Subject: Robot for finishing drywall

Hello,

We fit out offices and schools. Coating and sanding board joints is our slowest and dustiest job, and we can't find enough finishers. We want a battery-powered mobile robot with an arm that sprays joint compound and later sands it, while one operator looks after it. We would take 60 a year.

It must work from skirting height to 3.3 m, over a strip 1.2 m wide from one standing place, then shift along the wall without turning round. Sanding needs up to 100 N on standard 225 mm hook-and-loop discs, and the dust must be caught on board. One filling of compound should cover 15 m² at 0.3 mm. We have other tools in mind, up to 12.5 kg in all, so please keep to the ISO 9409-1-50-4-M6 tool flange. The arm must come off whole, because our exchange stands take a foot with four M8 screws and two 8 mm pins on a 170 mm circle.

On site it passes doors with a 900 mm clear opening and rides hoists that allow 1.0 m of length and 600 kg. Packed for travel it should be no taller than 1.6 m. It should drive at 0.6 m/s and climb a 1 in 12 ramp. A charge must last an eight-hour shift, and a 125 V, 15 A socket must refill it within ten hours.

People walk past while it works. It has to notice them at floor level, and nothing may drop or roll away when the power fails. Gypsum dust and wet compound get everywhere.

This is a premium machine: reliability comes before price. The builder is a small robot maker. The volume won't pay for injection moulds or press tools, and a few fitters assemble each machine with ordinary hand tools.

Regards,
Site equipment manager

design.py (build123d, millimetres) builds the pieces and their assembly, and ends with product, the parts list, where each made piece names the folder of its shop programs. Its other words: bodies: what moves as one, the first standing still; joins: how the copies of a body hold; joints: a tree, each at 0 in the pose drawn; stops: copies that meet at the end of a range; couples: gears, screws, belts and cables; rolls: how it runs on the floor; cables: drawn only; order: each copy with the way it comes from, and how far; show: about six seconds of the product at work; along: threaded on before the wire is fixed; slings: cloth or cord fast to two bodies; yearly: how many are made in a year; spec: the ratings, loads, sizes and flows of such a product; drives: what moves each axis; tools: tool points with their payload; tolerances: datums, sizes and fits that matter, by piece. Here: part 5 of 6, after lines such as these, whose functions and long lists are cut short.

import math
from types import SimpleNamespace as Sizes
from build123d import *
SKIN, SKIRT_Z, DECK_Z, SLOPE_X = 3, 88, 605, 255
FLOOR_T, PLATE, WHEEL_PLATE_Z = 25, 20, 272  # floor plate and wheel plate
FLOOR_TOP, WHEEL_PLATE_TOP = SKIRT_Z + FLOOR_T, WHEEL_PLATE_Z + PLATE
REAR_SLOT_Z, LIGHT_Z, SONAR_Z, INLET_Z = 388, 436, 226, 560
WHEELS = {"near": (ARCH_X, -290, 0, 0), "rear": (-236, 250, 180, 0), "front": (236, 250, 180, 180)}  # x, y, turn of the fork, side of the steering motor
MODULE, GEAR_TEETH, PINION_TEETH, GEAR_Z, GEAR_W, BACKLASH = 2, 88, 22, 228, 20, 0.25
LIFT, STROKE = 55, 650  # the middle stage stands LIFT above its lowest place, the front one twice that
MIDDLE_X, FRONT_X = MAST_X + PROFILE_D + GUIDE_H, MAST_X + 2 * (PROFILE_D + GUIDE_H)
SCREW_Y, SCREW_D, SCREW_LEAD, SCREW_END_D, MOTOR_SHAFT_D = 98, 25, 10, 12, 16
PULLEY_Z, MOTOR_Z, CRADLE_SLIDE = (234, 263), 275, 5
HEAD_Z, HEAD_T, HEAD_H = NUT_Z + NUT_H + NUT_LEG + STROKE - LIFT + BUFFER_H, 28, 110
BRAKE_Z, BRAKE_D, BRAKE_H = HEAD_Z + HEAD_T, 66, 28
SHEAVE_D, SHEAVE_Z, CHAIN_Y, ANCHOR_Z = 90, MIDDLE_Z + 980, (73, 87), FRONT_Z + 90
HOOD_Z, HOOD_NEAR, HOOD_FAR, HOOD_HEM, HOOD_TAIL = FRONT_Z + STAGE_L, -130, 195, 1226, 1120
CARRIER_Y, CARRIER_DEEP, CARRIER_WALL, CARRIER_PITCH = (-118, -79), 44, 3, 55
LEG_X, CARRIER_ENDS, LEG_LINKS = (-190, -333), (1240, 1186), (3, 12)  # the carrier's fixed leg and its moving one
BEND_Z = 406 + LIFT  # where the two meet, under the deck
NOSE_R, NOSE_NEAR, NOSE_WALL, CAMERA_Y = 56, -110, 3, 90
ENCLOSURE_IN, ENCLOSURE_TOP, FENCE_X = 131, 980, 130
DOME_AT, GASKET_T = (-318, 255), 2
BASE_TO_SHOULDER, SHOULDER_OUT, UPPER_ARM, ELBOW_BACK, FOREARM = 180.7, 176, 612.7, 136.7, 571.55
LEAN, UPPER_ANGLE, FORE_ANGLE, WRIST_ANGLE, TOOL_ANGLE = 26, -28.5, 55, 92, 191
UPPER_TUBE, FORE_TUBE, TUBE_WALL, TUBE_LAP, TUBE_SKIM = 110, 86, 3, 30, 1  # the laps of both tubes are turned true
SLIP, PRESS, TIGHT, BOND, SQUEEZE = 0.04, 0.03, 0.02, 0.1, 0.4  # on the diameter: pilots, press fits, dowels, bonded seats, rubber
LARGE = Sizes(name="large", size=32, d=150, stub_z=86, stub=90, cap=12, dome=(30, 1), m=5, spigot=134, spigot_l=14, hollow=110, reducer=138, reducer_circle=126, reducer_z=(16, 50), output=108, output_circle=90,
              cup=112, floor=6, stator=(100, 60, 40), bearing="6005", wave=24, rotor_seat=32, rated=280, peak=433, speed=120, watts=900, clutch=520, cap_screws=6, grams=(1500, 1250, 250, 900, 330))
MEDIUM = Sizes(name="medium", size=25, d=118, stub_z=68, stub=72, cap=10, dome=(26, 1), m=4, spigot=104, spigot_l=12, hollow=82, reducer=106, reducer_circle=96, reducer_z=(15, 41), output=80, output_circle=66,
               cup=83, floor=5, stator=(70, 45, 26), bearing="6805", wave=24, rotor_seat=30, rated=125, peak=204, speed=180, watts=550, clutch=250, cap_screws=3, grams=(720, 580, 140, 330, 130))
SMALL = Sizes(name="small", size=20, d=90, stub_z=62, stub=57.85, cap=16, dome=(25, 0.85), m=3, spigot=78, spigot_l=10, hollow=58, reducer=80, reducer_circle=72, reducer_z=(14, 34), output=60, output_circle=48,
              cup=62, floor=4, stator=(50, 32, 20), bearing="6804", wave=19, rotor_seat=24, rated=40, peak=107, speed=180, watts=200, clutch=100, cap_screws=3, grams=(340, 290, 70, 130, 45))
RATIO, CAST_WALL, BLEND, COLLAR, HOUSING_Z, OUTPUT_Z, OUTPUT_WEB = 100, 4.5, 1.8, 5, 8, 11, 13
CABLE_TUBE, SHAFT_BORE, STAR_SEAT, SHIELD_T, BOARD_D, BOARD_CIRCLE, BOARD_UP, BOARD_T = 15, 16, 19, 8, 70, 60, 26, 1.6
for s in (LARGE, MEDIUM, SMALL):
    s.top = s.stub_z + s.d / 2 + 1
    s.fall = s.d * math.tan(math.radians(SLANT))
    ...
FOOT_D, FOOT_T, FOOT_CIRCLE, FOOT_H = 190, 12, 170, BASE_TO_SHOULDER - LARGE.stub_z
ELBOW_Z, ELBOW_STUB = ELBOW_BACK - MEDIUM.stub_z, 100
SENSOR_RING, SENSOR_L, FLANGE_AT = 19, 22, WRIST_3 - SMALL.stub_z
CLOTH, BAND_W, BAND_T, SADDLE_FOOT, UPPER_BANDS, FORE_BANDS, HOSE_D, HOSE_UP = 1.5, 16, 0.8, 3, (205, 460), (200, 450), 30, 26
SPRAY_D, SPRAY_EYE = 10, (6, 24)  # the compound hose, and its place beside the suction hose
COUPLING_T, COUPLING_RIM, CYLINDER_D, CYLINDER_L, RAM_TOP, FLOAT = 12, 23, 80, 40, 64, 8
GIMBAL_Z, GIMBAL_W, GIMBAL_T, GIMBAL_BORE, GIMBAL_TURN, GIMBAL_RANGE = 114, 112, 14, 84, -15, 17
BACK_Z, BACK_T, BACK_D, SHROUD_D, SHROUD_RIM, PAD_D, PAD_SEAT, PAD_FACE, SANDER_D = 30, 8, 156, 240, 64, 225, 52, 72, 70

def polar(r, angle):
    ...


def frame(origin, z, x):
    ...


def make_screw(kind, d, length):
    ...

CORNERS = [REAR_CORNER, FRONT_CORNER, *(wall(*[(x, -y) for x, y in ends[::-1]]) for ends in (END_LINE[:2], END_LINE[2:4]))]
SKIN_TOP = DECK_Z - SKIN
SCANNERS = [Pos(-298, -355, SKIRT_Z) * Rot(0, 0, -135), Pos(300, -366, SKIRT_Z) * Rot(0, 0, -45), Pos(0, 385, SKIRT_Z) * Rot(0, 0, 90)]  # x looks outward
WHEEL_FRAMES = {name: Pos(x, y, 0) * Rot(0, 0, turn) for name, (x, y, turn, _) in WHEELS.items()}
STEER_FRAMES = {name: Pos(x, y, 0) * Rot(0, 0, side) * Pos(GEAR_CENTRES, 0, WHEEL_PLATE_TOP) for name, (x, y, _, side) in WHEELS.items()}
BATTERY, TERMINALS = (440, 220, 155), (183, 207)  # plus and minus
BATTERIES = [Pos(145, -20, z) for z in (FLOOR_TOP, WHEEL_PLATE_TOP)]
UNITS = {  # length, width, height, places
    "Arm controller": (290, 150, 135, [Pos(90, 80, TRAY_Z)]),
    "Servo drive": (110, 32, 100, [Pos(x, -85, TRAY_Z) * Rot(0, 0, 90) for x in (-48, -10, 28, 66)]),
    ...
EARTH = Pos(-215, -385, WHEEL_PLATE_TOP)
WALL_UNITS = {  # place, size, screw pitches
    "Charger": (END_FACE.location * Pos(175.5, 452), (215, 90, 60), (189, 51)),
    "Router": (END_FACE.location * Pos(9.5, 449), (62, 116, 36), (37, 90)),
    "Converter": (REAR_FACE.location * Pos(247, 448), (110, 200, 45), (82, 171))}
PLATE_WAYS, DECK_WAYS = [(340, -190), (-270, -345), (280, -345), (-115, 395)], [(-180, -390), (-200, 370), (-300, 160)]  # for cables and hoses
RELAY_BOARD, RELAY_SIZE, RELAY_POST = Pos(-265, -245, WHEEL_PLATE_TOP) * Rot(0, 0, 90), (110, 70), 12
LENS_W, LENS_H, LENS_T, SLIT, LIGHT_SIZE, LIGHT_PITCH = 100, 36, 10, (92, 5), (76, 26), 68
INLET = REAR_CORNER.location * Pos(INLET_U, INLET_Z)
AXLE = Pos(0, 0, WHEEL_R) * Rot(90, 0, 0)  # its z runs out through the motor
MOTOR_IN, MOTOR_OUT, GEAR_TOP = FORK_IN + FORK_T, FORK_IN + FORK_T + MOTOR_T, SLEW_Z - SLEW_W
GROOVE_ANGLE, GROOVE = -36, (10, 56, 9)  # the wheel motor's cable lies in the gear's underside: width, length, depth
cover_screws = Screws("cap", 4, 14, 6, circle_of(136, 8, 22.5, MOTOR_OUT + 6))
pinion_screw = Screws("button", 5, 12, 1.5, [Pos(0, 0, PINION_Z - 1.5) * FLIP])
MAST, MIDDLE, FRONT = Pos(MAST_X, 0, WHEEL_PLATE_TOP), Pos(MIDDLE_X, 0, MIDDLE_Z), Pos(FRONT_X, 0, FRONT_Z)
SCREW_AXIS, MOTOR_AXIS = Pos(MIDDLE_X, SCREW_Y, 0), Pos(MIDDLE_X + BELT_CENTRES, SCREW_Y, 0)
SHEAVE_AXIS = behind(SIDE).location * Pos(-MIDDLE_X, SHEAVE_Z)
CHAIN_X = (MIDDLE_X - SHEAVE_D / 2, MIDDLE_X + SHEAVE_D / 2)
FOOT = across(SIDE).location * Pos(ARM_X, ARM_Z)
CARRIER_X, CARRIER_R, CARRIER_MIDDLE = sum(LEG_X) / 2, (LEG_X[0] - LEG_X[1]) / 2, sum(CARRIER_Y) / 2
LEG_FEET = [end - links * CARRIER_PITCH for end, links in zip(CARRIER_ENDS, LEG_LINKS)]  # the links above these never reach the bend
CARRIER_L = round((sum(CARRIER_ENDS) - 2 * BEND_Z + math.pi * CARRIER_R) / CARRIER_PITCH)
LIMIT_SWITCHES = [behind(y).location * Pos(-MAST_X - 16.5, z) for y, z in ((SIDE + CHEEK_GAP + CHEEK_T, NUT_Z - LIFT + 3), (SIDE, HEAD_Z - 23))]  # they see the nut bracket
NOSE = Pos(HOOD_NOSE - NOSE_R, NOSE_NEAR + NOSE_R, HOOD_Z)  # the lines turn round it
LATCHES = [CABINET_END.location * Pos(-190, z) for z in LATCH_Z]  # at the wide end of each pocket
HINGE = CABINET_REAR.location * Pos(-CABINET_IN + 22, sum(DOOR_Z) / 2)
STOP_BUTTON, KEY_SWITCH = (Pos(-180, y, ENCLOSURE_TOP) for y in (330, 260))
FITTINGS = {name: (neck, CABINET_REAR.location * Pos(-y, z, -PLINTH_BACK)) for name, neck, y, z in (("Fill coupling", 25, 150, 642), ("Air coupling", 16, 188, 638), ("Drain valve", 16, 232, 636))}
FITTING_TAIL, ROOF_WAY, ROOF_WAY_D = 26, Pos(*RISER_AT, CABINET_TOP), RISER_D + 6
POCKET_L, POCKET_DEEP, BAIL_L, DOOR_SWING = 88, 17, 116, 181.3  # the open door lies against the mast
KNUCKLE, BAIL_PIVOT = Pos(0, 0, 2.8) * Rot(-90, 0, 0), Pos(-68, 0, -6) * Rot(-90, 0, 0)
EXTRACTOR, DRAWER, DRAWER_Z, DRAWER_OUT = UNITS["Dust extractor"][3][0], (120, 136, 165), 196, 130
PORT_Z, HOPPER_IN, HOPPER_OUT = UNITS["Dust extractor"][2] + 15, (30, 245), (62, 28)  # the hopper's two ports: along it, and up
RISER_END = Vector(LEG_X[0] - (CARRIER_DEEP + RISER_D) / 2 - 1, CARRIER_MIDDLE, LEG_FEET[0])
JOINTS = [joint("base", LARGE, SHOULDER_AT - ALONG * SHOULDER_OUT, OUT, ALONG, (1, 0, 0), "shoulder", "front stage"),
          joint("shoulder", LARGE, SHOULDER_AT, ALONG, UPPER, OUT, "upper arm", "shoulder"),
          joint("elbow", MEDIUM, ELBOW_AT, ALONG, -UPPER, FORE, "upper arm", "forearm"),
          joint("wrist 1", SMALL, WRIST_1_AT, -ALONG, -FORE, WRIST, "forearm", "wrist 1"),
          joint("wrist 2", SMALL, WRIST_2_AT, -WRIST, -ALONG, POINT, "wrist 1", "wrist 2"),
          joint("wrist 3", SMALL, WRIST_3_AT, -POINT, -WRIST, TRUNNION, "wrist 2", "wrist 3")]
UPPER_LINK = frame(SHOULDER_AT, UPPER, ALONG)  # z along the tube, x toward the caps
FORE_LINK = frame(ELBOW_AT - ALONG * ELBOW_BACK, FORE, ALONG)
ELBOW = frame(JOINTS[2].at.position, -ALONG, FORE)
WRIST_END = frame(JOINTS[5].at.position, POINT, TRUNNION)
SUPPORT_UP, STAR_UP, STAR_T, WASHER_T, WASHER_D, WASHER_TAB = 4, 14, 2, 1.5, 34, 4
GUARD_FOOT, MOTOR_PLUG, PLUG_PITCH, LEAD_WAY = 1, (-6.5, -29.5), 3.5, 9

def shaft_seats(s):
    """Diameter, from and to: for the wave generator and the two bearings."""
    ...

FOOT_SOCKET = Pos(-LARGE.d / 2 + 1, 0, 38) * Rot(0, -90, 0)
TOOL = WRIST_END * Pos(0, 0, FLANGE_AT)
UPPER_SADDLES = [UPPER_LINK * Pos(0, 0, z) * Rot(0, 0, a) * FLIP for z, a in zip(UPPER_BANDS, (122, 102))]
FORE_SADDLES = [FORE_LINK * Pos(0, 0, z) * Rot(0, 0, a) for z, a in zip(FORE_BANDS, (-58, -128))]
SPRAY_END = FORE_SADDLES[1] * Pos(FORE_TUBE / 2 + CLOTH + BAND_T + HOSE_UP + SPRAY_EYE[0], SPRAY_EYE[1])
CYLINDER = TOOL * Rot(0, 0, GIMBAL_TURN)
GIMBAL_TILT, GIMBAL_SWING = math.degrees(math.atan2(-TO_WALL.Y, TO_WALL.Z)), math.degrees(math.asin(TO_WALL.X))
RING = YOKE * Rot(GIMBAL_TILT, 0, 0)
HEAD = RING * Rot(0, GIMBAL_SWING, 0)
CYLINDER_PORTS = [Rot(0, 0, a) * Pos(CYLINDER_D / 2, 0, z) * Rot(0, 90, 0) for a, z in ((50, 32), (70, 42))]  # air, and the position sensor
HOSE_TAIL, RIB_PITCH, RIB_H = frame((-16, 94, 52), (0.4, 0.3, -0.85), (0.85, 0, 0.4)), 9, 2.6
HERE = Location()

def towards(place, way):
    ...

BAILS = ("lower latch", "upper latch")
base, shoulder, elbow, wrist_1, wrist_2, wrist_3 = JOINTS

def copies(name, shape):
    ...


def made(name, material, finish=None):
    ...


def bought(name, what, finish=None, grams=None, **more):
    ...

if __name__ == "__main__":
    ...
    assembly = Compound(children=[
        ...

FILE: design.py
        *copies("Cap screw M5x16, thread lock", make_screw("cap", 5, 16)),  # Cap screw M5x16, thread lock
        *copies("Cap screw M8x25, thread lock", make_screw("cap", 8, 25)),  # Cap screw M8x25, thread lock
        *copies("Cap screw M4x20", make_screw("cap", 4, 20)),  # Cap screw M4x20
        *copies("Cap screw M5x14, thread lock", make_screw("cap", 5, 14)),  # Cap screw M5x14, thread lock
        *copies("Countersunk screw M8x25, thread lock", make_screw("countersunk", 8, 25)),  # Countersunk screw M8x25, thread lock
        *copies("Cap screw M8x45, thread lock", make_screw("cap", 8, 45)),  # Cap screw M8x45, thread lock
        *copies("Set screw M4x16, thread lock", make_screw("set", 4, 16)),  # Set screw M4x16, thread lock
        *copies("Set screw M4x5, thread lock", make_screw("set", 4, 5)),  # Set screw M4x5, thread lock
        *copies("Tapping screw 4.2x32", make_screw("tapping", 4.2, 32)),  # Tapping screw 4.2x32
        *copies("Cap screw M6x25, thread lock", make_screw("cap", 6, 25)),  # Cap screw M6x25, thread lock
        *copies("Cap screw M4x40, thread lock", make_screw("cap", 4, 40)),  # Cap screw M4x40, thread lock
        *copies("Cap screw M8x50, thread lock", make_screw("cap", 8, 50)),  # Cap screw M8x50, thread lock
        *copies("Cap screw M3x6", make_screw("cap", 3, 6)),  # Cap screw M3x6
        *copies("Cap screw M6x14, thread lock", make_screw("cap", 6, 14)),  # Cap screw M6x14, thread lock
        *copies("Cap screw M8x35, thread lock", make_screw("cap", 8, 35)),  # Cap screw M8x35, thread lock
        *copies("Cap screw M8x16, thread lock", make_screw("cap", 8, 16)),  # Cap screw M8x16, thread lock
        *copies("Countersunk screw M3x10, thread lock", make_screw("countersunk", 3, 10)),  # Countersunk screw M3x10, thread lock
        *copies("Button screw M5x8, thread lock", make_screw("button", 5, 8)),  # Button screw M5x8, thread lock
        *copies("Countersunk screw M3x6, thread lock", make_screw("countersunk", 3, 6)),  # Countersunk screw M3x6, thread lock
        *copies("Tapping screw 4.2x9.5", make_screw("tapping", 4.2, 9.5)),  # Tapping screw 4.2x9.5
        *copies("Tapping screw 4.2x13", make_screw("tapping", 4.2, 13)),  # Tapping screw 4.2x13
        *copies("Tapping screw 2.9x6.5", make_screw("tapping", 2.9, 6.5)),  # Tapping screw 2.9x6.5
        *copies("Button screw M5x8", make_screw("button", 5, 8)),  # Button screw M5x8
        *copies("Countersunk screw M3x6", make_screw("countersunk", 3, 6)),  # Countersunk screw M3x6
        *copies("Countersunk screw M4x10, thread lock", make_screw("countersunk", 4, 10)),  # Countersunk screw M4x10, thread lock
        *copies("Cap screw M10x30, thread lock", make_screw("cap", 10, 30)),  # Cap screw M10x30, thread lock
        *copies("Tapping screw 4.2x16", make_screw("tapping", 4.2, 16)),  # Tapping screw 4.2x16
        *copies("Cap screw M3x10", make_screw("cap", 3, 10)),  # Cap screw M3x10
        *copies("Cap screw M4x10", make_screw("cap", 4, 10)),  # Cap screw M4x10
        *copies("Cap screw M3x14, thread lock", make_screw("cap", 3, 14)),  # Cap screw M3x14, thread lock
        *copies("Cap screw M5x50, thread lock", make_screw("cap", 5, 50)),  # Cap screw M5x50, thread lock
        *copies("Countersunk screw M5x16, thread lock", make_screw("countersunk", 5, 16)),  # Countersunk screw M5x16, thread lock
        *copies("Countersunk screw M4x14, thread lock", make_screw("countersunk", 4, 14)),  # Countersunk screw M4x14, thread lock
        *copies("Cap screw M3x30, thread lock", make_screw("cap", 3, 30)),  # Cap screw M3x30, thread lock
        *copies("Cap screw M4x20, thread lock", make_screw("cap", 4, 20)),  # Cap screw M4x20, thread lock
        *copies("Countersunk screw M3x12, thread lock", make_screw("countersunk", 3, 12)),  # Countersunk screw M3x12, thread lock
        *copies("Cap screw M4x12, thread lock", make_screw("cap", 4, 12)),  # Cap screw M4x12, thread lock
        *copies("Cap screw M4x16, thread lock", make_screw("cap", 4, 16)),  # Cap screw M4x16, thread lock
        *copies("Countersunk screw M4x12", make_screw("countersunk", 4, 12)),  # Countersunk screw M4x12
        *copies("Countersunk screw M4x50, thread lock", make_screw("countersunk", 4, 50)),  # Countersunk screw M4x50, thread lock
        *copies("Countersunk screw M6x25, thread lock", make_screw("countersunk", 6, 25)),  # Countersunk screw M6x25, thread lock
        *copies("Cap screw M5x20, thread lock", make_screw("cap", 5, 20)),  # Cap screw M5x20, thread lock
        *copies("Button screw M4x8, thread lock", make_screw("button", 4, 8)),  # Button screw M4x8, thread lock
        *copies("Cap screw M6x10, thread lock", make_screw("cap", 6, 10)),  # Cap screw M6x10, thread lock
        *copies("Cap screw M5x8, thread lock", make_screw("cap", 5, 8)),  # Cap screw M5x8, thread lock
    ])


# ================================================================ joints and drives
def hinge(name, on_body, moves, place, way=(0, 0, 1), **more):
    return {"name": name, "type": "hinge", "on": on_body, "moves": moves, "at": list(place.position), "axis": towards(place, way), **more}


def slide(name, on_body, moves, place, ends, **more):
    return {"name": name, "type": "slide", "on": on_body, "moves": moves, "at": list(place.position), "axis": towards(place, (0, 0, 1)), "range": ends, **more}


joints, couples, drives = [], [], []
for k, (name, at) in enumerate(WHEEL_FRAMES.items(), 1):
    joints += [hinge(f"{name} steering", "base", f"{name} swivel", at * Pos(0, 0, GEAR_TOP), range=[-135, 135]),
               hinge(f"{name} wheel", f"{name} swivel", f"{name} wheel", at * AXLE, (0, 0, 1 if WHEELS[name][2] else -1)),
               hinge(f"{name} pinion", "base", f"{name} pinion", STEER_FRAMES[name])]
    couples += [{"follows": f"{name} pinion", "drive": f"{name} steering", "ratio": -GEAR_TEETH / PINION_TEETH, "between": [f"Steering pinion-{k}", f"Steering gear-{k}"]}]
    drives += [{"joint": f"{name} steering", "by": [f"Steering motor-{k}", f"Steering motor shaft-{k}"], "rated": 150, "peak": 300, "speed": 90, "brake": True},
               {"joint": f"{name} wheel", "by": [f"Wheel motor-{k}", f"Wheel motor flange-{k}"], "rated": 60, "peak": 150, "speed": 365, "brake": True}]
LIFT_RANGE = [-LIFT, STROKE - LIFT]
joints += [slide("lift", "base", "middle stage", MIDDLE, LIFT_RANGE), slide("upper lift", "middle stage", "front stage", FRONT, LIFT_RANGE),
           hinge("lift screw", "base", "lift screw", SCREW_AXIS * Pos(0, 0, WHEEL_PLATE_TOP)), hinge("lift rotor", "base", "lift rotor", MOTOR_AXIS * Pos(0, 0, MOTOR_Z)), hinge("sheave", "middle stage", "sheave", SHEAVE_AXIS * Pos(0, 0, 20))]

couples += [{"follows": "lift screw", "drive": "lift", "ratio": -360 / SCREW_LEAD, "between": ["Ball screw-1", "Ball nut-1"], "unit": True},
            {"follows": "lift rotor", "drive": "lift screw", "between": ["Motor pulley-1", "Screw pulley-1"], "belt": "Lift belt-1"},
            {"follows": "upper lift", "drive": "lift", "ratio": 1, "cable": True}]
drives += [{"joint": "lift", "by": ["Lift motor-1", "Lift motor shaft-1"], "rated": 2700, "peak": 8000, "speed": 75, "brake": True}]
# These are the bare arm's ranges. With sleeve and hoses on, and beside hood and cabinets, the controller keeps the arm to less
# With tools over 6 kg it also keeps the tool's centre within 0.6 m of joints 1 and 2 and 0.5 m of joint 3, measured level and square to the joint's axis
ELBOW_BEND = FORE_ANGLE - UPPER_ANGLE
for j in JOINTS:
    on_body, moves = (j.output, j.housing) if j.name in ("base", "shoulder") else (j.housing, j.output)
    joints += [hinge(j.name, on_body, moves, j.at * Pos(0, 0, OUTPUT_Z), range=[ELBOW_BEND - 160, ELBOW_BEND + 160] if j is elbow else [-360, 360]),
               hinge(f"{j.name} rotor", j.housing, f"{j.name} rotor", j.at * Pos(0, 0, j.size.stator_z)),
               hinge(f"{j.name} brake slip", f"{j.name} rotor", f"{j.name} star", j.at * Pos(0, 0, j.size.deck + STAR_UP + STAR_T / 2), holds_by=j.clutch)]
    couples += [{"follows": f"{j.name} rotor", "drive": j.name, "ratio": RATIO if moves == j.housing else -RATIO, "between": [j.wave, j.flexspline], "unit": True}]
    drives += [{"joint": j.name, "by": [j.stator, j.rotor], "rated": j.size.rated, "peak": j.size.peak, "speed": j.size.speed, "brake": True}]
joints += [slide("sanding force", "wrist 3", "tool yoke", TOOL * Pos(0, 0, RAM_TOP), [-FLOAT, FLOAT]),
           hinge("gimbal tilt", "tool yoke", "gimbal", RING, (1, 0, 0), range=[-GIMBAL_RANGE - GIMBAL_TILT, GIMBAL_RANGE - GIMBAL_TILT], holds_by="load"),
           hinge("gimbal swing", "gimbal", "sander", RING, (0, 1, 0), range=[-GIMBAL_RANGE - GIMBAL_SWING, GIMBAL_RANGE - GIMBAL_SWING], holds_by="load"),
           hinge("pad", "sander", "pad", HEAD * Pos(0, 0, BACK_Z))]
joints += [hinge(bail, "base", bail, place * BAIL_PIVOT, range=[0, 60], holds_by=[f"Draw latch-{k}", f"Latch bail-{k}"]) for k, (bail, place) in enumerate(zip(BAILS, LATCHES), 1)]
joints += [hinge("door", "base", "door", HINGE * KNUCKLE, (0, 0, -1), range=[0, DOOR_SWING], after=dict.fromkeys(BAILS, 60), holds_by=["Latch bail-1", "Latch keeper-1"])]
joints += [slide("bag drawer", "base", "bag drawer", EXTRACTOR * Pos(0, 0, DRAWER_Z + DRAWER[2] / 2) * Rot(0, -90, 0), [0, DRAWER_OUT], after={**dict.fromkeys(BAILS, 60), "door": 150}, comes_out=True)]
drives += [{"joint": "sanding force", "by": ["Force cylinder-1", "Force cylinder ram-1"], "rated": 300, "peak": 600, "speed": 100},
           {"joint": "pad", "by": ["Sander motor-1", "Sander spindle-1"], "rated": 4.5, "peak": 9, "speed": 9000}]


# ================================================================ cables and hoses
def cable(d, finish, *stretches):
    """Each stretch is a body, a frame, and points in that frame; the way at each point follows its neighbours, unless it is given."""
    marks = [(body, (place * Pos(*p[:3])).position, Vector(towards(place, p[3])) if len(p) > 3 else None) for body, place, *points in stretches for p in points]
    through = []
    for k, (body, p, way) in enumerate(marks):
        steps = [(b[1] - a[1]).normalized() for a, b in zip(marks[max(k - 1, 0):k + 1], marks[max(k - 1, 0) + 1:k + 2])]
        through.append([body, [round(v, 1) for v in p], [round(v, 3) for v in (way or sum(steps, Vector())).normalized()]])
    return {"d": d, "finish": finish, "through": through}


BLACK, GREY, TEAL, RED, YELLOW = "black rubber", "#8d9299 plastic", "#62c7c4 plastic", "#c0281e plastic", "#e0b81e plastic"
X_, Y_, Z_, BACK, NEAR, LOW = (1, 0, 0), (0, 1, 0), (0, 0, 1), (-1, 0, 0), (0, -1, 0), (0, 0, -1)
cables = []


def wire(d, *points, finish=BLACK):
    cables.append(cable(d, finish, ("base", HERE, *points)))


def beside(x, *points, y=0, z=0):
    return [(p[0] + x, p[1] + y, p[2] + z, *p[3:]) for p in points]


def plug(name, k, z, across_=0, end=-1, going_in=False):
    """A socket in an end face of the k-th cased unit of that name."""
    length, _, _, places = UNITS[name]
    return (*(places[k] * Pos(end * length / 2, across_, z)).position, towards(places[k], (-end if going_in else end, 0, 0)))


def flank(name, k, z, along=0, side=-1):
    """Into a socket in a long side of it."""
    _, width, _, places = UNITS[name]
    return (*(places[k] * Pos(along, side * width / 2, z)).position, towards(places[k], (0, -side, 0)))


def socket_on(name, k, across_=0, going_in=False):
    """A socket on top of it."""
    length, _, high, places = UNITS[name]
    return (*(places[k] * Pos(12 - length / 2, across_, high)).position, LOW if going_in else Z_)


def fused(name, k):
    """Out of the k-th way of a fuse block."""
    length, width, high, (place,) = UNITS[name]
    return (*(place * Pos(length / 2 - (13 if length > 100 else 9) - 14 * (k // 2), (k % 2 - 0.5) * width / 2, high - 6)).position, Z_)


def relay_plug(x, y, going_in=True):
    return (*(RELAY_BOARD * Pos(x, y, RELAY_POST + BOARD_T + 9)).position, LOW if going_in else Z_)


def out_of(place, *at, way=Z_):
    return (*(place * Pos(*at)).position, towards(place, way))


def through_deck(side, x, y, way=Z_):
    return out_of(Pos(*DECK_WAYS[side > 0], DECK_Z - SKIN / 2), x, y, way=way)


def through_plate(k, x, y):
    return out_of(Pos(*PLATE_WAYS[k], WHEEL_PLATE_Z + PLATE / 2), x, y)


def back_of(name, x, y, going_in=True):
    """A socket in the back of a unit on a skin."""
    place, size, _ = WALL_UNITS[name]
    return out_of(place, x, y, -SKIN - size[2], way=Z_ if going_in else LOW)


def round_the_nose(r, z, drop):
    """Forward under the hood, round its nose at that radius and depth, and down in front of the front stage."""
    return ("front stage", NOSE, (-55, -r, -z, X_), (0, -r, -z, X_), (r, 0, -z, Y_), (r, drop, -z - drop, LOW), (r + 4, drop, -230, LOW))


def in_carrier(out, y):
    """Round the carrier's bend, which keeps pace with the middle stage; out is measured from the middle of its links."""
    return ("middle stage", HERE, (LEG_X[0] + out, y, BEND_Z, LOW), (CARRIER_X, y, BEND_Z - CARRIER_R - out, BACK), (LEG_X[1] - out, y, BEND_Z, Z_))


# The six lines in the carrier: diameter, finish, their lane in it (outward from its middle, and y), and their way round the hood's nose
HOSE_TURN = NOSE_R - NOSE_WALL - HOSE_D / 2 - 1
LINES = {"compound": (SPRAY_D, BLACK, -5.5, -109, (HOSE_TURN, 6, 54)), "arm": (7, BLACK, -5.5, -100, (17.5, 13, 50)), "sander": (7, BLACK, -5.5, -92.5, (17.5, 21, 42)),
         "air": (5, TEAL, 5.5, -111, (17.5, 28, 35)), "sensor": (5, GREY, 5.5, -105, (17.5, 34, 29)), "camera": (5, GREY, 5.5, -99, (17.5, 6, 57))}


def lifted(name, way, *stretches, down=True):
    """By its way through the base, up the channel and over into the carrier, up under the hood, round its nose, and on."""
    d, finish, out, y, turn = LINES[name]
    r, top, nose = CARRIER_DEEP / 2 + 1 - out, CARRIER_ENDS[0] - 4, round_the_nose(*turn)
    x = LEG_X[0] + out + 2 * r
    cables.append(cable(d, finish, ("base", HERE, *way, (x, y, SKIN_TOP - 15, Z_), (x, y, top, Z_), (x - r, y, top + r, BACK), (x - 2 * r, y, top, LOW), (x - 2 * r, y, LEG_FEET[0], LOW)), in_carrier(out, y),
                        ("front stage", HERE, *[(LEG_X[1] - out, y, z, Z_) for z in (LEG_FEET[1], CARRIER_ENDS[1])], (LEG_X[1] - out, NOSE.position.Y - turn[0], HOOD_Z - turn[1] - 70, Z_)), nose if down else nose[:5], *stretches))


# Supply rails
#   51.2 V, 125 A: two batteries in parallel, through the main fuse and the isolator (25 mm2); the minus goes to the fuse block's bar.
#   51.2 V unswitched, behind the isolator (10 mm2, short): converter (15 A way) and charger (25 A way, 2 x 4 mm2).
#   51.2 V switched, through two contactors in series, to eight ways of the fuse block: servo drives 1 to 3 (30 A and 2 x 4 mm2 each), drive 4 (40 A, 2 x 6),
#     arm controller (30 A, 2 x 4), spray pump (25 A, 2 x 4), extractor (15 A, 2 x 1.5) and compressor (10 A, 2 x 1.5). Each drive's current is limited to its way's fuse.
#     The second contactor closes first; the first follows 3 s later, when the resistor across it has charged the drives' capacitors.
#   125 V mains, 15 A: from the inlet through the mains fuse to the charger; its earth goes to a terminal of its own on the welded chassis.
#   24 V, 20 A: from the converter, which the key switch starts, to four ways of the control fuses: safety controller (10 A, 2 x 1.5 mm2; it passes 24 V
#     on to the drives' logic and brakes), computer (5 A), router (2 A) and relay board (2 A).
#   48 V, 12 A lasting and 30 A peak: from the arm controller through all six joints to the force sensor, in two cores of 1.5 mm2 beside the CAN pair,
#     which is terminated in the arm controller and in the sensor.
# Commands: the computer is the master. Its fieldbus goes to drive 4 and on to drives 3, 2 and 1; Ethernet goes to the arm controller and to the router,
#   through which the operator's tablet reaches it.
# Drivers and inputs (a cable carries both leads unless its two cores are drawn; motor cables also carry brake and encoder)
#   servo drives 1 to 3: steering and wheel motor of the near, rear and front unit; drive 4: lift motor, the screw's brake and encoder, limit switches, and the sander.
#   joint boards: motor, brake solenoid and both encoders of their joint. Arm controller: pressure valve and the force cylinder's sensor.
#   computer: depth camera, sonars and the spray pump's start input; router: antenna; relay board: the start inputs of extractor and compressor, and the four light strips.
# Stop circuit: the stop button and the three scanners go to the safety controller in two channels. It first has drives and arm brake under power
#   (a category 1 stop; the base at 1 m/s2 at most, and it only creeps while the lift is up). After 0.5 s it takes their torque off, by the yellow safety
#   lines, and drops both contactors, whose coils it feeds and whose mirror contacts it reads before each start; the spring brakes then hold.
#   Drive 4 also stops and sets both of the lift's brakes if the screw's encoder and the motor's disagree.
# Compound: fill coupling, hopper, pump, 10 mm airless hose (250 bar) through the carrier and along the arm to its coupling, and the gun, which the
#   pressure valve's air opens. The pump's second outlet goes to the drain valve. 6 l coat 20 m2 at 0.3 mm. The pump runs only while the gun is on the arm.
# Suction: shroud, sander hose, 30 mm hose along the arm, round the hood's nose and inside the carrier's U, riser hose, bag, filter, turbine, vents.
# Cable ties hold the runs inside the base; they aren't drawn

# ---- battery circuit
PLUS_X, MINUS_X = (BATTERIES[0].position.X + x for x in TERMINALS)
POST_Y, (LOW_POST, HIGH_POST) = BATTERIES[0].position.Y - 68, (place.position.Z + BATTERY[2] - 30 for place in BATTERIES)
wire(10, (PLUS_X, POST_Y, LOW_POST, NEAR), through_plate(0, -11, 0), (PLUS_X, -190, HIGH_POST - 45, Z_), (PLUS_X, -145, HIGH_POST, Y_), (PLUS_X, POST_Y, HIGH_POST, Y_), finish=RED)
wire(10, (MINUS_X, POST_Y, LOW_POST, NEAR), through_plate(0, 11, 0), (MINUS_X, -190, HIGH_POST - 45, Z_), (MINUS_X, -145, HIGH_POST, Y_), (MINUS_X, POST_Y, HIGH_POST, Y_))
wire(10, (PLUS_X, POST_Y + 8, HIGH_POST + 14, Z_), (PLUS_X, -114, 463, NEAR), (300, -200, 435), (232, -238, 380), socket_on("Main fuse", 0, going_in=True), finish=RED)
wire(10, plug("Main fuse", 0, 20, end=1), flank("Battery isolator", 0, 20, 20, 1), finish=RED)
wire(10, socket_on("Battery isolator", 0), (270, -255, 410), (140, -240, 360), (-25, -210, 355), plug("Contactor", 0, 26, -4, 1, True), finish=RED)
wire(10, plug("Contactor", 0, 26, 2), (-218, -200, WHEEL_PLATE_TOP + 26, NEAR), plug("Contactor", 1, 26, -2, going_in=True), finish=RED)
wire(10, plug("Contactor", 1, 26, end=1), (-59, -271, 318), plug("Fuse block", 0, 26, 0, 1, True), finish=RED)
wire(4, plug("Contactor", 0, 14, 15), (-200, -140, 305), plug("Precharge resistor", 0, 14, 4, going_in=True), finish=RED)
wire(4, plug("Contactor", 0, 14, 15, 1), (-120, -140, 305), plug("Precharge resistor", 0, 14, 4, 1, True), finish=RED)
wire(8, socket_on("Contactor", 0), socket_on("Fuse block", 0, 14, True), finish=RED)  # for the unswitched ways
wire(10, (MINUS_X, POST_Y + 8, HIGH_POST + 14, Z_), (300, -115, 480), (150, -205, 460), (-80, -260, 400), socket_on("Fuse block", 0, -14, True))

# ---- the fused ways
wire(12, fused("Fuse block", 0), plug("Servo drive", 3, 22, going_in=True))
wire(10, fused("Fuse block", 1), plug("Servo drive", 2, 22, going_in=True))
wire(10, fused("Fuse block", 2), plug("Servo drive", 1, 22, going_in=True))
wire(10, fused("Fuse block", 3), plug("Servo drive", 0, 22, going_in=True))
wire(10, fused("Fuse block", 5), (-125, -245, 385), (-105, -120, 435), plug("Arm controller", 0, 30, -55, going_in=True))
wire(8, fused("Fuse block", 4), (-85, -340, 395), (20, -330, 425), back_of("Charger", -80, -20))
wire(7, fused("Fuse block", 6), through_deck(-1, 4, 0), flank("Dust extractor", 0, 90, 40))
wire(7, fused("Fuse block", 7), (-150, -250, 370), (-165, -30, 435), (-170, 210, 500), (-190, 315, 530), through_deck(1, 0, 0), flank("Compressor", 0, 90, 40, 1))
wire(7, fused("Fuse block", 8), (-250, -280, 380), back_of("Converter", 25, -30))

# ---- mains
wire(8, out_of(INLET, 0, 0, -30, way=LOW), plug("Mains fuse", 0, 20, going_in=True), finish=GREY)
wire(8, plug("Mains fuse", 0, 20, end=1), back_of("Charger", -80, 20), finish=GREY)
wire(3, out_of(INLET, 0, -13, -30, way=LOW), out_of(EARTH, -18, 0, 2.5, way=X_), finish="#7fb539 plastic")

# ---- 24 V
wire(3, out_of(KEY_SWITCH, 0, 0, -26, way=LOW), (-185, 310, 840), (-200, 355, 705), through_deck(1, -8, 4, LOW), (-211, 310, 557), (-195, 182, 562), (-105, -99, 519), (-241, -185, 506), back_of("Converter", -30, 60))
wire(8, back_of("Converter", -25, -60, False), socket_on("Control fuses", 0, going_in=True))
wire(7, fused("Control fuses", 0), (-210, -150, 360), (-45, -190, 390), (155, -190, 450), plug("Safety controller", 0, 16, 11, going_in=True))
wire(6, fused("Control fuses", 1), plug("Computer", 0, 16, 36, going_in=True))
wire(5, fused("Control fuses", 2), (-210, -205, 385), (-90, -320, 415), back_of("Router", -15, -30))
wire(5, fused("Control fuses", 3), relay_plug(-42, -22))

# ---- commands and data
wire(5, plug("Computer", 0, 30, -20, 1), flank("Arm controller", 0, 30, 75), finish=GREY)
wire(5, plug("Computer", 0, 44, 36), plug("Servo drive", 3, 56, going_in=True), finish=GREY)
wire(5, plug("Computer", 0, 44, 12), back_of("Router", 15, 30), finish=GREY)
wire(4, out_of(WALL_UNITS["Router"][0], 0, 58, -20, way=Y_), (-6, -398, 538), (-103, 24, 574), (-196, 216, 578), (-218, 295, 579), through_deck(1, 0, -8), (-215, 350, 680), (-265, 315, 815), (*DOME_AT, ENCLOSURE_TOP + GASKET_T, Z_), finish=GREY)
wire(5, plug("Computer", 0, 16, 12), (100, -185, 515), (-215, -270, 390), relay_plug(-35, -22))
wire(3, relay_plug(25, -27, False), through_deck(-1, -6, 0), flank("Dust extractor", 0, 60, 40))
wire(3, relay_plug(0, -27, False), (-240, -215, 350), (-155, 5, 395), (-165, 125, 515), (-205, 375, 575), through_deck(1, 0, 8), flank("Compressor", 0, 120, 40, 1))
wire(3, plug("Pressure valve", 0, 18, end=1), (-160, 165, 623), (-140, 205, 623), (-142, 325, 623), through_deck(1, 8, 4, LOW), (-180, 345, 565), (-110, 170, 545), plug("Arm controller", 0, 100, 55, going_in=True))
wire(3, out_of(CORNERS[0].location, 0, LIGHT_Z, -SKIN - LENS_T - BOARD_T, way=LOW), relay_plug(-33, 26))
wire(3, out_of(CORNERS[1].location, 0, LIGHT_Z, -SKIN - LENS_T - BOARD_T, way=LOW), (222, -365, 426), (-145, -336, 383), (-230, -297, 365), relay_plug(-11, 26))
wire(3, out_of(CORNERS[2].location, 0, LIGHT_Z, -SKIN - LENS_T - BOARD_T, way=LOW), (-280, 315, 430), (-165, 15, 365), (-210, -130, 350), relay_plug(33, 26))
wire(3, out_of(CORNERS[3].location, 0, LIGHT_Z, -SKIN - LENS_T - BOARD_T, way=LOW), (300, 345, 445), (295, 215, 464), (150, 180, 470), (-40, 172, 481), (-106, -37, 384), (-252, -204, 368), relay_plug(11, 26))
wire(3, out_of(CORNERS[0].location, 0, SONAR_Z, -SKIN - 22, way=LOW), through_plate(1, -7, 0), (-260, -345, 320), (-25, -315, 450), (115, -205, 465), plug("Computer", 0, 16, -12, going_in=True))
wire(3, out_of(CORNERS[1].location, 0, SONAR_Z, -SKIN - 22, way=LOW), through_plate(2, -7, 0), (255, -315, 345), (180, -210, 485), plug("Computer", 0, 16, -36, going_in=True))

# ---- stop circuit
wire(4, out_of(STOP_BUTTON, 0, 0, -26, way=LOW), (-185, 340, 890), (-210, 360, 695), through_deck(1, -7, -4, LOW), (-205, 350, 560), (-130, 215, 570), (-40, 180, 560), (235, 170, 515), (245, 15, 520), plug("Safety controller", 0, 70, -14, 1, True), finish=RED)
wire(5, out_of(SCANNERS[0], 0, 0, 60), through_plate(1, 6, 0), (-150, -355, 380), (-45, -305, 445), (80, -245, 450), plug("Safety controller", 0, 16, -11, going_in=True))
wire(5, out_of(SCANNERS[1], 0, 0, 60), through_plate(2, 6, 0), plug("Safety controller", 0, 36, -11, going_in=True))
wire(5, out_of(SCANNERS[2], 0, 0, 60), through_plate(3, 6, 0), (-112, 380, 420), (-108, 330, 520), (-90, 195, 545), (0, 180, 530), (240, 168, 490), (272, -152, 519), plug("Safety controller", 0, 56, -11, going_in=True))
wire(5, plug("Safety controller", 0, 36, 11), (170, -190, 475), (-70, -190, 365), plug("Contactor", 0, 54, 0, 1, True))  # coil and mirror contact
wire(5, plug("Safety controller", 0, 56, 11), plug("Contactor", 1, 54, 0, 1, True))
wire(6, plug("Safety controller", 0, 78, 11), plug("Servo drive", 3, 82, going_in=True), finish=YELLOW)
wire(6, plug("Safety controller", 0, 40, 8, 1), flank("Arm controller", 0, 40, 130), finish=YELLOW)
for k in (3, 2, 1):  # the fieldbus and the safety lines go on from drive to drive
    for d, z, finish in ((5, 44, GREY), (6, 70, YELLOW)):
        wire(d, plug("Servo drive", k, z), out_of(UNITS["Servo drive"][3][k], -75, 19, z + 6, way=(0, 19, 6)), plug("Servo drive", k - 1, z + 12, going_in=True), finish=finish)

# ---- motors
wire(8, socket_on("Servo drive", 0, -6), (20, -185, 590), (100, -270, 535), out_of(STEER_FRAMES["near"], 0, 0, 204, way=LOW))
wire(8, socket_on("Servo drive", 1, -6), (-40, -20, 595), (-110, 175, 555), out_of(STEER_FRAMES["rear"], 0, 0, 204, way=LOW))
wire(8, socket_on("Servo drive", 2, -6), (-15, -55, 590), (-100, 100, 505), (-60, 178, 515), (85, 190, 535), out_of(STEER_FRAMES["front"], 0, 0, 204, way=LOW))


def wheel_cable(name, *way):
    """It hangs free over the steering axis, which takes up its twist, and lies in the gear's groove, over the shield."""
    outward = (*polar(1, GROOVE_ANGLE), 0)
    cables.append(cable(8, BLACK, ("base", HERE, *way, out_of(WHEEL_FRAMES[name], 0, 0, 440, way=LOW)),
                        (f"{name} swivel", WHEEL_FRAMES[name], (0, 0, GEAR_Z + 29, LOW), *[(*polar(r, GROOVE_ANGLE), GEAR_Z + 4.5, outward) for r in (24.5, 56)], (78, -58, 209), (81, -77, 187), (49, -86, 159, (-1, 0, -1)))))


wheel_cable("near", socket_on("Servo drive", 0, 6), (-30, -180, 585))
wheel_cable("rear", socket_on("Servo drive", 1, 6), (-80, -25, 585), (-190, 165, 515))
wheel_cable("front", socket_on("Servo drive", 2, 6), (45, -140, 590), (125, -125, 580), (245, 15, 580), (245, 215, 495))
wire(8, socket_on("Servo drive", 3, 6), (45, -105, 585), (-85, 25, 530), out_of(MOTOR_AXIS, 0, 0, MOTOR_Z + 184, way=LOW))
wire(5, out_of(SCREW_AXIS, 0, 23, BRAKE_Z + BRAKE_H + 6, way=Y_), (-293, 146, 1225), (-328, 143, 1205), (-345, 127, 1164), (-351, 110, 1106), (-352, 102, 1067), (-352, 100, 1040, LOW), (-352, 100, 580, LOW), (-320, 135, 540), (-245, 135, 530), (-70, 5, 530), plug("Servo drive", 3, 60, 0, 1, True))  # brake and encoder of the ball screw
wire(3, out_of(LIMIT_SWITCHES[0], 0, 20, 6, way=Y_), (-310, 130, 475), (-245, 140, 495), (-60, 5, 490), plug("Servo drive", 3, 20, 0, 1, True))
wire(3, out_of(LIMIT_SWITCHES[1], 0, -20, 6, way=NEAR), (-346, 100, 1000, LOW), (-346, 100, 580, LOW), (-325, 125, 540), (-275, 155, 525), (-70, 0, 515), plug("Servo drive", 3, 36, 0, 1, True))
wire(5, out_of(UNITS["Compressor"][3][0], 0, -65, 150, way=NEAR), socket_on("Pressure valve", 0, going_in=True), finish=TEAL)  # air

# The carrier's links that roll through its bend: one leg gains those that the other loses. They are drawn round
cables.append(cable(CARRIER_Y[1] - CARRIER_Y[0], "#3a3a3d plastic", ("base", HERE, (LEG_X[0], CARRIER_MIDDLE, LEG_FEET[0], LOW)), in_carrier(0, CARRIER_MIDDLE), ("front stage", HERE, (LEG_X[1], CARRIER_MIDDLE, LEG_FEET[1], Z_))))
# leaf chains: from the screw head over the sheave down to the front stage
for y in CHAIN_Y:
    cables.append(cable(8, "blackened steel", ("base", HERE, (CHAIN_X[0], y, HEAD_Z + 50, Z_)), ("middle stage", HERE, (CHAIN_X[0], y, SHEAVE_Z, Z_), (MIDDLE_X, y, SHEAVE_Z + SHEAVE_D / 2, X_), (CHAIN_X[1], y, SHEAVE_Z, LOW)),
                        ("front stage", HERE, (CHAIN_X[1], y, ANCHOR_Z + 70, LOW))))


def through_shaft(j, k):
    """From the output side up the cable tube, and over to a plug that lies on top of the board; k is -1 and 1 for the power cores, 0 for the data pair."""
    top, r = j.size.deck + BOARD_UP + BOARD_T + 2.5, 8
    x, y = (k * BUS_PITCH, 1) if k else (0, -2)
    end = [(x, y + r, top, Y_), (x, 13, top, Y_)] if k else [(-6.4, 2.8, top, (-0.8, 0.6, 0)), (-10.8, 16, top, Y_)]
    return [(j.output, j.at, (x, y, 30, Z_)), (j.housing, j.at, (x, y, top - r, Z_), *end)]


def through_stub(j, k):
    """From a socket under the board out through the stub."""
    s, y = j.size, k * BUS_PITCH
    start = (30, y, s.deck + 13, LOW) if k else (28.3, 11.5, s.deck + BOARD_UP - 6, LOW)
    return [(j.housing, j.at, start, (38.5, y if k else 8.5, s.deck + 4.5, (1, 0 if k else -0.2, 0)), *[(s.cup / 2 - 2, y if k else 7, s.deck + 4.5, X_)] * (s is LARGE),
             (s.stub - 7, y if k else 6, s.stub_z + (16 if s is MEDIUM else 12), (1, 0, -0.9)), (s.stub + 8, y if k else 1, s.stub_z - 1.5 * (not k), X_))]


def backward(stretches):
    return [(body, place, *[(*p[:3], tuple(-v for v in p[3])) if len(p) > 3 else p for p in points[::-1]]) for body, place, *points in stretches[::-1]]


lifted("arm", [plug("Arm controller", 0, 70, -55), (-105, -30, 520)], ("front stage", HERE, (-158, -2, 1040), (-104, 10, 985, X_), (60, 18, 1098)), ("front stage", FOOT * FOOT_SOCKET, (0, 0, 20, LOW)))
lifted("camera", [plug("Computer", 0, 44, 30, 1), (75, -5, 530), (-90, -15, 545)], ("front stage", HERE, (-171, -10, HOOD_Z - 6, Y_), *[(-160, y, HOOD_Z - 33.5, Y_) for y in (CAMERA_Y - 56, CAMERA_Y - 45)]), down=False)

# ---- compound
HOPPER, PUMP = (UNITS[name][3][0] for name in ("Hopper", "Spray pump"))
FILL, AIR, DRAIN = (out_of(place, 0, 0, -FITTING_TAIL, way=LOW) for _, place in FITTINGS.values())
SPRAY_WAY = Pos(*DECK_WAYS[2], DECK_Z - SKIN / 2)
wire(16, FILL, out_of(SPRAY_WAY, 0, -4.5, way=LOW), (-255, 165, 545, X_), (-165, 200, 540), (-125, 300, 537), out_of(HOPPER, HOPPER_IN[0], UNITS["Hopper"][1] / 2, HOPPER_IN[1], way=NEAR), finish=GREY)
wire(20, out_of(HOPPER, HOPPER_OUT[0], -UNITS["Hopper"][1] / 2, HOPPER_OUT[1], way=NEAR), plug("Spray pump", 0, HOPPER_OUT[1], going_in=True), finish=GREY)
wire(8, DRAIN, (-321, 212, 636, NEAR), (-319, 190, 634, NEAR), out_of(SPRAY_WAY, 0, 8, way=LOW), (-255, 185, 565, X_), (-100, 185, 575), (60, 190, 570), (150, 300, 520), out_of(PUMP, -60, -12, UNITS["Spray pump"][2], way=LOW))
wire(6, AIR, out_of(UNITS["Compressor"][3][0], -75, -50, 35, way=X_), finish=TEAL)
wire(8, fused("Fuse block", 9), (-110, -270, 400), (60, -205, 440), (290, -190, 470), (320, -60, 480), (330, 250, 440), (315, 340, 380), plug("Spray pump", 0, 70, -20, 1, True))
wire(4, plug("Computer", 0, 30, 10, 1), (200, -2, 540), (290, 10, 520), (340, 250, 450), (325, 350, 390), plug("Spray pump", 0, 70, 0, 1, True))

# ---- inside the arm. Each lead is 60 longer than drawn, so that it is plugged in before its board is screwed down
BUS_D, BUS_PITCH = 2.6, 2.8
for k, colour in zip((-1, 0, 1), (BLACK, GREY, RED)):  # from board to board; a braided sleeve round the three isn't drawn
    y = k * BUS_PITCH
    runs = [[("front stage", FOOT, (8 - LARGE.d / 2, y, 38, X_), (-16, y, 52)), *through_shaft(base, k)], through_stub(base, k) + through_shaft(shoulder, k),
            [*through_stub(shoulder, k), ("upper arm", UPPER_LINK, (3 * y, 0, UPPER_ARM / 2)), *backward(through_stub(elbow, k))],
            [*backward(through_shaft(elbow, k)), ("forearm", ELBOW, (12, y, ELBOW_Z - 22), (70, y, ELBOW_Z, X_)), ("forearm", FORE_LINK, (3 * y, 0, FOREARM / 2)), *backward(through_stub(wrist_1, k))],
            *[backward(through_stub(b, k) + through_shaft(a, k)) for a, b in ((wrist_1, wrist_2), (wrist_2, wrist_3))], [*backward(through_shaft(wrist_3, k)), ("wrist 3", WRIST_END, (y, 0, SENSOR_RING - 2, Z_))]]
    cables += [cable(BUS_D, colour, *run) for run in runs]
for j in JOINTS:  # the motor's leads go up through the shield's slot, outside the star's guard, to their plug; and the brake's lead
    s = j.size
    for k in (-1, 0, 1):
        x, y = MOTOR_PLUG
        cables.append(cable(s.lead_d, RED, (j.housing, j.at, (x + k * (s.lead_d + 0.1), -s.leads, s.stator_z + s.stator[2], Z_), (x + k * PLUG_PITCH, y, s.deck + 9, Z_), (x + k * PLUG_PITCH, y, s.deck + 12, Z_))))
    cables.append(cable(1.5, BLACK, (j.housing, j.at * Pos(0, 0, s.deck) * Rot(0, 0, 120), (29, 0, 4, X_), (34, 0, 9, Z_), (30.6, 0, BOARD_UP - 6, Z_))))


def saddled(k, x=0, y=0):
    """Straight through the k-th saddle."""
    body, place, tube = ("upper arm", UPPER_SADDLES[k], UPPER_TUBE) if k < 2 else ("forearm", FORE_SADDLES[k - 2], FORE_TUBE)
    way = -1 if k < 2 else 1
    return (body, place, *[(tube / 2 + CLOTH + BAND_T + HOSE_UP + x, y, way * z, (0, 0, way)) for z in (-12, 12)])


# The suction hose is thin polyurethane on a wire spiral, which bends to 18 mm on its inner side. It is tied to the inside of the carrier's U, so that it is
# guided at every height of the lift. It hangs in a loop under the shoulder, and has another behind the wrist, for its three axes. Its ribs aren't drawn
NESTED = -(CARRIER_DEEP + HOSE_D + 1) / 2
cables.append(cable(HOSE_D, BLACK, ("base", HERE, (*RISER_END, LOW)), in_carrier(NESTED, CARRIER_MIDDLE),
                    ("front stage", HERE, *[(LEG_X[1] - NESTED, CARRIER_MIDDLE, z, Z_) for z in (LEG_FEET[1], CARRIER_ENDS[1])], (LEG_X[1] - NESTED, NOSE.position.Y - HOSE_TURN, HOOD_Z - 64, Z_)),
                    round_the_nose(HOSE_TURN, 26.5, 32), ("front stage", HERE, (-150, -22, 1030, LOW), (-108, -28, 975, X_), (-40, -42, 1026)),
                    ("shoulder", UPPER_LINK, (21, -126, -42), (-32, -132, 34)), ("upper arm", UPPER_LINK, (-94, -96, 104), (-118, -6, 130), (-69, 62, 146)),
                    saddled(0), saddled(1), ("upper arm", UPPER_LINK, (42, 103, 561), (35, 123, 647)), ("forearm", FORE_LINK, (138, -65, 142), (64, -69, 146)), saddled(2), ("forearm", FORE_LINK, (-6, -85, 320)), saddled(3),
                    ("forearm", FORE_LINK, (-51, -64, 492), (-67, -137, 539)), ("wrist 3", TOOL, (-214, -47, 151), (-183, 28, 154), (-113, 60, 142), (-40, 68, 105)), ("wrist 3", TOOL * HOSE_TAIL, (0, 0, 0, Z_))))

lifted("compound", [out_of(PUMP, -60, 12, UNITS["Spray pump"][2]), (150, 350, 545), (130, 215, 578), (-40, 172, 582), (-105, 100, 565), (-110, -50, 535)],
       ("front stage", HERE, (-155, 7, 1020), (-105, -10, 958), (-24, -59, 1008)), ("shoulder", UPPER_LINK, (6, -111, -51), (-44, -117, 22)), ("upper arm", UPPER_LINK, (-100, -85, 84), (-127, 3, 114), (-64, 76, 128)),
       saddled(0, *SPRAY_EYE), saddled(1, *SPRAY_EYE), ("upper arm", UPPER_LINK, (60, 118, 553), (53, 140, 651)), ("forearm", FORE_LINK, (160, -89, 149), (101, -96, 145)), saddled(2, *SPRAY_EYE),
       ("forearm", FORE_LINK, (18, -86, 323)), ("forearm", SPRAY_END, (0, 0, -16, Z_)))

# Beside it run the force cylinder's sensor lead, its air line and the sander's cord
SOURCES = {"sensor": [plug("Arm controller", 0, 100, -55), (-100, -20, 555)],
           "air": [plug("Pressure valve", 0, 42, end=1), (-165, 170, 645), (-145, 200, 645), (-145, 320, 645), through_deck(1, 7, -4, LOW), (-200, 335, 570), (-110, 100, 545), (-110, -60, 540)],
           "sander": [socket_on("Servo drive", 3, -6), (45, -130, 585), (-80, -120, 570), (-115, -100, 555)]}
ENDS = {"sensor": [("wrist 3", TOOL, (-59, 72, 98), (-25, 105, 86), (13, 123, 82), (47, 118, 65), (61, 81, 39)), ("wrist 3", CYLINDER * CYLINDER_PORTS[1], (0, 0, 12, LOW))],
        "air": [("wrist 3", TOOL, (-58, 74, 92), (-23, 109, 81), (13, 129, 83), (48, 116, 73), (61, 77, 48)), ("wrist 3", CYLINDER * CYLINDER_PORTS[0], (0, 0, 12, LOW))]}

# Over the wrist the sander's cord is a thick coiled lead, which lies against the last two joints and stretches as they turn
COIL_D, COIL_R, COIL_PITCH = 11, 13, 13
COIL_LINE = Edge.make_spline([Vector(*p) for p in ((506, -218, 2011), (480, -236, 2023), (454, -280, 2023), (442, -318, 2019), (446, -346, 2020), (474, -352, 2023), (514, -360, 2002), (558, -360, 1985))])
coil, steps = [], 4 * round(COIL_LINE.length / COIL_PITCH)
for k in range(steps + 1):
    centre, heading = COIL_LINE @ (k / steps), COIL_LINE % (k / steps)
    turn = frame(centre, heading, heading.cross(Vector(0, 0, 1))) * Rot(0, 0, 90 * k)
    coil.append(("wrist 1" if k < 0.55 * steps else "wrist 2", turn, (COIL_R, 0, 0, (0, math.tau * COIL_R, COIL_PITCH))))
cables.append(cable(COIL_D, BLACK, *coil))
cables.append(cable(7, BLACK, coil[-1], ("wrist 3", TOOL, (-52, -52, 30)), ("sander", HEAD, (-42, -46, -44), (-21, -21, -19.5, (0.6, 0.6, 0.5)))))
for k, name in enumerate(SOURCES):
    x = (-8, -2, 5.5)[k]  # side by side in the saddles
    if name == "sander":
        wrist = [("forearm", FORE_LINK, (-58, -94, 506), (22, -120, 534)), coil[0]]
    else:
        wrist = [("forearm", FORE_LINK, *beside(x + 5, (-84, -29, 498), (-104, 40, 570))), *ENDS[name]]
    if name == "air":  # its last length is a softer grey tube, from a push-in union on the forearm
        union = ("forearm", FORE_LINK, (*wrist[0][2], (-0.55, 0.5, 0.67)))
        cables.append(cable(5, GREY, union, ("forearm", FORE_LINK, wrist[0][3]), *ENDS[name]))
        wrist = [union]
    lifted(name, SOURCES[name], ("front stage", HERE, *beside(x, (-150, -50, 1014), (-97, -74, 942)), *beside(3 * x, (6, -98, 1004), (28, -51, 1058))),
           ("shoulder", UPPER_LINK, *beside(x, (8, -151, -51), (-17, -155, 48))), ("upper arm", UPPER_LINK, *beside(x, (-94, -109, 128), (-123, -16, 155), (-75, 43, 168))),
           saddled(0, x, -30), ("upper arm", UPPER_LINK, *beside(x, (-72, 72, 340))), saddled(1, x, -30), ("upper arm", UPPER_LINK, *beside(x, (-33, 72, 519), (4, 98, 565), (-6, 111, 601))),
           ("forearm", FORE_LINK, *beside(x, (96, -30, 81), (60, -72, 92))), saddled(2, x, -30), ("forearm", FORE_LINK, *beside(x, (-38, -78, 320))), saddled(3, x, -30), *wrist)


# ================================================================ close fits
def fit(d, z, size):
    return {"at": [d / 2, 0, z], "size": size}


FITS = {"Chain sheave": [fit(32 - TIGHT, z, "JS6") for z in (8, 32)], "Arm foot": [fit(LARGE.spigot, FOOT_H - 2, "H7")], "Sensor ring": [fit(SMALL.spigot, 2, "H7")], "Elbow": [fit(MEDIUM.spigot, 2, "H7")]}
for s in (LARGE, MEDIUM, SMALL):
    size, stub_bore = s.name.capitalize(), {"at": [s.stub - 2, s.spigot / 2, s.stub_z], "size": "H7"}
    FITS |= {f"{size} motor shaft": [fit(d, z0 + 4, "js5") for d, z0, _ in shaft_seats(s)], f"{size} joint housing": [fit(s.reducer, s.reducer_z[1], "H7"), stub_bore],
             f"{size} cable tube": [fit(CABLE_TUBE + PRESS, OUTPUT_Z - 1, "js6")], f"{size} output flange": [fit(CABLE_TUBE, OUTPUT_Z - 1, "JS7")]}
FITS["Long output flange"] = FITS["Small output flange"]
FITS["Large end shield"] = [fit(LARGE.stator[0] - SLIP, LARGE.shield_z - 1, "h8")]


def sanding(pad, lift, arm, seconds):
    return {"move": {"pad": pad, "lift": lift, **{j.name: angle for j, angle in zip(JOINTS, arm)}}, "seconds": seconds}


CARRIER = f"cable carrier chain {CARRIER_DEEP} x {CARRIER_Y[1] - CARRIER_Y[0]}, bend radius {CARRIER_R:g}, {CARRIER_L} links of {CARRIER_PITCH}"
EXTRACTOR_UNIT = "dust extractor 48 V 500 W with turbine, start input, HEPA filter, hose port and bag drawer"
COVER = "disposable nonwoven robot cover in one piece, with zip and draw cords"
product = {
    "name": "Drywall finishing mobile robot",
    "yearly": 60,
    "pieces": {
        **made("Floor plate", "mild steel S235", "#e2e1d8 paint"),
        **made("Wheel plate", "mild steel S235", "#e2e1d8 paint"),
        **made("Arch cheek", "mild steel S235", "#e2e1d8 paint"),
        **made("Arch liner", "mild steel S235", "#e2e1d8 paint"),
        **made("Mast cheek", "mild steel S235", "#e2e1d8 paint"),
        **made("Rear skin", "mild steel S235", "#e2e1d8 paint"),
        **made("Near skin", "mild steel S235", "#e2e1d8 paint"),
        **made("Far skin", "mild steel S235", "#e2e1d8 paint"),
        **made("Deck rail", "mild steel S235", "#e2e1d8 paint"),
        **made("Rear deck rail", "mild steel S235", "#e2e1d8 paint"),
        **made("Strap pocket", "mild steel S235", "#e2e1d8 paint"),
        **made("Front panel", "mild steel S235", "#e2e1d8 paint"),
        **made("Deck lid", "mild steel S235", "#e2e1d8 paint"),
        **made("Lid rail", "mild steel S235", "zinc steel"),
        **made("Near rear deck", "mild steel S235", "#e2e1d8 paint"),
        **made("Far rear deck", "mild steel S235", "#e2e1d8 paint"),
        **made("Electrical tray", "mild steel S235", "zinc steel"),
        **made("Scanner guard", "structural steel S355", "#e2e1d8 paint"),
        **made("Pinion guard", "PA12", "black plastic"),
        **made("Light lens", "resin", "#b9b9dc plastic"),
        **made("Light board", "FR4"),
        **made("Relay board", "FR4"),
        **made("Joint board", "FR4"),
        **made("Steering gear", "steel C45", "blackened steel"),
        **made("Gear shield", "mild steel S235", "zinc steel"),
        **made("Steering pinion", "steel C45", "blackened steel"),
        **made("Wheel fork", "aluminium 6061-T6", "black paint"),
        **made("Motor cover", "aluminium 6061-T6", "#8e9094 paint"),
        **made("Rim", "aluminium 6061-T6", "black paint"),
        **made("Mast", "aluminium 6063-T6", "aluminium"),
        **made("Middle stage", "aluminium 6063-T6", "black paint"),
        **made("Front stage", "aluminium 6063-T6", "#f2f2f0 paint"),
        **made("Nut bracket", "aluminium 6061-T6", "aluminium"),
        **made("Screw head", "aluminium 6061-T6", "black paint"),
        **made("Chain anchor", "aluminium 6061-T6", "aluminium"),
        **made("Motor cradle", "aluminium 6061-T6", "aluminium"),
        **made("Chain sheave", "steel C45", "blackened steel"),
        **made("Sheave axle", "steel C45", "blackened steel"),
        **made("Arm bracket", "structural steel S355", "#e2e1d8 paint"),
        **made("Carrier channel", "mild steel S235", "#f2f2f0 paint"),
        **made("Mast guard", "mild steel S235", "black paint"),
        **made("Carrier hanger", "mild steel S235", "black paint"),
        **made("Side panel", "aluminium 5052-H32", "#f2f2f0 paint"),
        **made("Mast shim", "stainless steel 304", "stainless steel"),
        **made("Belt guard", "PA12", "black plastic"),
        **made("Hood plate", "aluminium 5052-H32", "#f2f2f0 paint"),
        **made("Hood skirt", "aluminium 5052-H32", "#f2f2f0 paint"),
        **made("Hood panel", "aluminium 5052-H32", "#f2f2f0 paint"),
        **made("Hood cap", "PA12", "#f2f2f0 paint"),
        **made("Camera housing", "PA12", "black plastic"),
        **made("Cabinet wall", "aluminium 5052-H32", "#f2f2f0 paint"),
        **made("Cabinet end", "aluminium 5052-H32", "#f2f2f0 paint"),
        **made("Cabinet band", "mild steel S235", "zinc steel"),
        **made("Cabinet front", "aluminium 5052-H32", "#f2f2f0 paint"),
        **made("Cabinet roof", "aluminium 5052-H32", "#f2f2f0 paint"),
        **made("Cabinet fence", "aluminium 5052-H32", "#f2f2f0 paint"),
        **made("Cabinet plinth", "aluminium 5052-H32", "#f58238 paint"),
        **made("Enclosure wall", "aluminium 5052-H32", "#f2f2f0 paint"),
        **made("Enclosure hatch", "aluminium 5052-H32", "#f2f2f0 paint"),
        **made("Enclosure front", "aluminium 5052-H32", "#f2f2f0 paint"),
        **made("Enclosure roof", "aluminium 5052-H32", "#f2f2f0 paint"),
        **made("Enclosure fence", "aluminium 5052-H32", "#f2f2f0 paint"),
        **made("Enclosure plinth", "aluminium 5052-H32", "#f58238 paint"),
        **made("Door", "aluminium 5052-H32", "#f2f2f0 paint"),
        **made("Latch pocket", "PA12", "black plastic"),
        **made("Vent", "PA12", "#2b2b2d plastic"),
        **made("Grille", "aluminium 5052-H32", "#2b2b2d paint"),
        **made("Large joint housing", "aluminium A356", "#7c7d7f paint"),
        **made("Large motor cup", "aluminium 6061-T6", "aluminium"),
        **made("Large motor shaft", "alloy steel 42CrMo4", "blackened steel"),
        **made("Large end shield", "aluminium 6061-T6", "aluminium"),
        **made("Large output flange", "aluminium 6061-T6", "aluminium"),
        **made("Large cable tube", "stainless steel 304", "stainless steel"),
        **made("Large joint cap", "PA12", "#9fc6e2 paint"),
        **made("Large tube end", "aluminium 6061-T6", "aluminium"),
        **made("Medium joint housing", "aluminium A356", "#7c7d7f paint"),
        **made("Medium motor cup", "aluminium 6061-T6", "aluminium"),
        **made("Medium motor shaft", "alloy steel 42CrMo4", "blackened steel"),
        **made("Medium end shield", "aluminium 6061-T6", "aluminium"),
        **made("Medium output flange", "aluminium 6061-T6", "aluminium"),
        **made("Medium cable tube", "stainless steel 304", "stainless steel"),
        **made("Medium joint cap", "PA12", "#9fc6e2 paint"),
        **made("Medium tube end", "aluminium 6061-T6", "aluminium"),
        **made("Small joint housing", "aluminium A356", "#7c7d7f paint"),
        **made("Small motor cup", "aluminium 6061-T6", "aluminium"),
        **made("Small motor shaft", "alloy steel 42CrMo4", "blackened steel"),
        **made("Small end shield", "aluminium 6061-T6", "aluminium"),
        **made("Small output flange", "aluminium 6061-T6", "aluminium"),
        **made("Small cable tube", "stainless steel 304", "stainless steel"),
        **made("Small joint cap", "PA12", "#9fc6e2 paint"),
        **made("Small tube end", "aluminium 6061-T6", "aluminium"),
        **made("Long output flange", "aluminium 6061-T6", "aluminium"),
        **made("Brake star", "steel C45", "blackened steel"),
        **made("Brake washer", "phosphor bronze", "bronze"),
        **made("Star guard", "PA12", "black plastic"),
        **made("Arm foot", "aluminium 6061-T6", "aluminium"),
        **made("Upper arm tube", "aluminium 6061-T6", "aluminium"),
        **made("Forearm tube", "aluminium 6061-T6", "aluminium"),
        **made("Elbow", "aluminium A356", "#7c7d7f paint"),
        **made("Sensor ring", "aluminium 6061-T6", "aluminium"),
        **made("Tool flange", "aluminium 6061-T6", "black paint"),
        **made("Upper arm hose saddle", "PA12", "black plastic"),
        **made("Forearm hose saddle", "PA12", "black plastic"),
        **made("Tool coupling", "aluminium 6061-T6", "black paint"),
        **made("Tool yoke", "PA12", "black plastic"),
        **made("Head lug", "PA12", "black plastic"),
        **made("Gimbal ring", "PA12", "black plastic"),
        **made("Back plate", "PA12", "#f0a81e paint"),
        **made("Shroud", "PA12", "#232325 plastic"),
        **made("Hose elbow", "PA12", "black plastic"),
        **made("Spray adapter", "aluminium 6061-T6", "aluminium"),
        **made("Holster", "PA12", "black plastic"),
        **bought("Steering motor", "steering servo gearmotor 48 V 400 W, 40 N m out of its 36:1 planetary gearbox, with spring brake and absolute encoder", "black paint", 3600),
        **bought("Steering motor shaft", "steering servo gearmotor 48 V 400 W, 40 N m out of its 36:1 planetary gearbox, with spring brake and absolute encoder", "steel", 200, threads=pinion_screw.threads()),
        **bought("Pinion washer", "mudguard washer 5.3 x 20", "zinc steel", 3),
        **bought("Wheel motor", "flat wheel servo motor 48 V 600 W, 65 N m out of its 40:1 planetary gearbox, with spring brake and encoder", "black paint", 6500, threads=cover_screws.threads()),
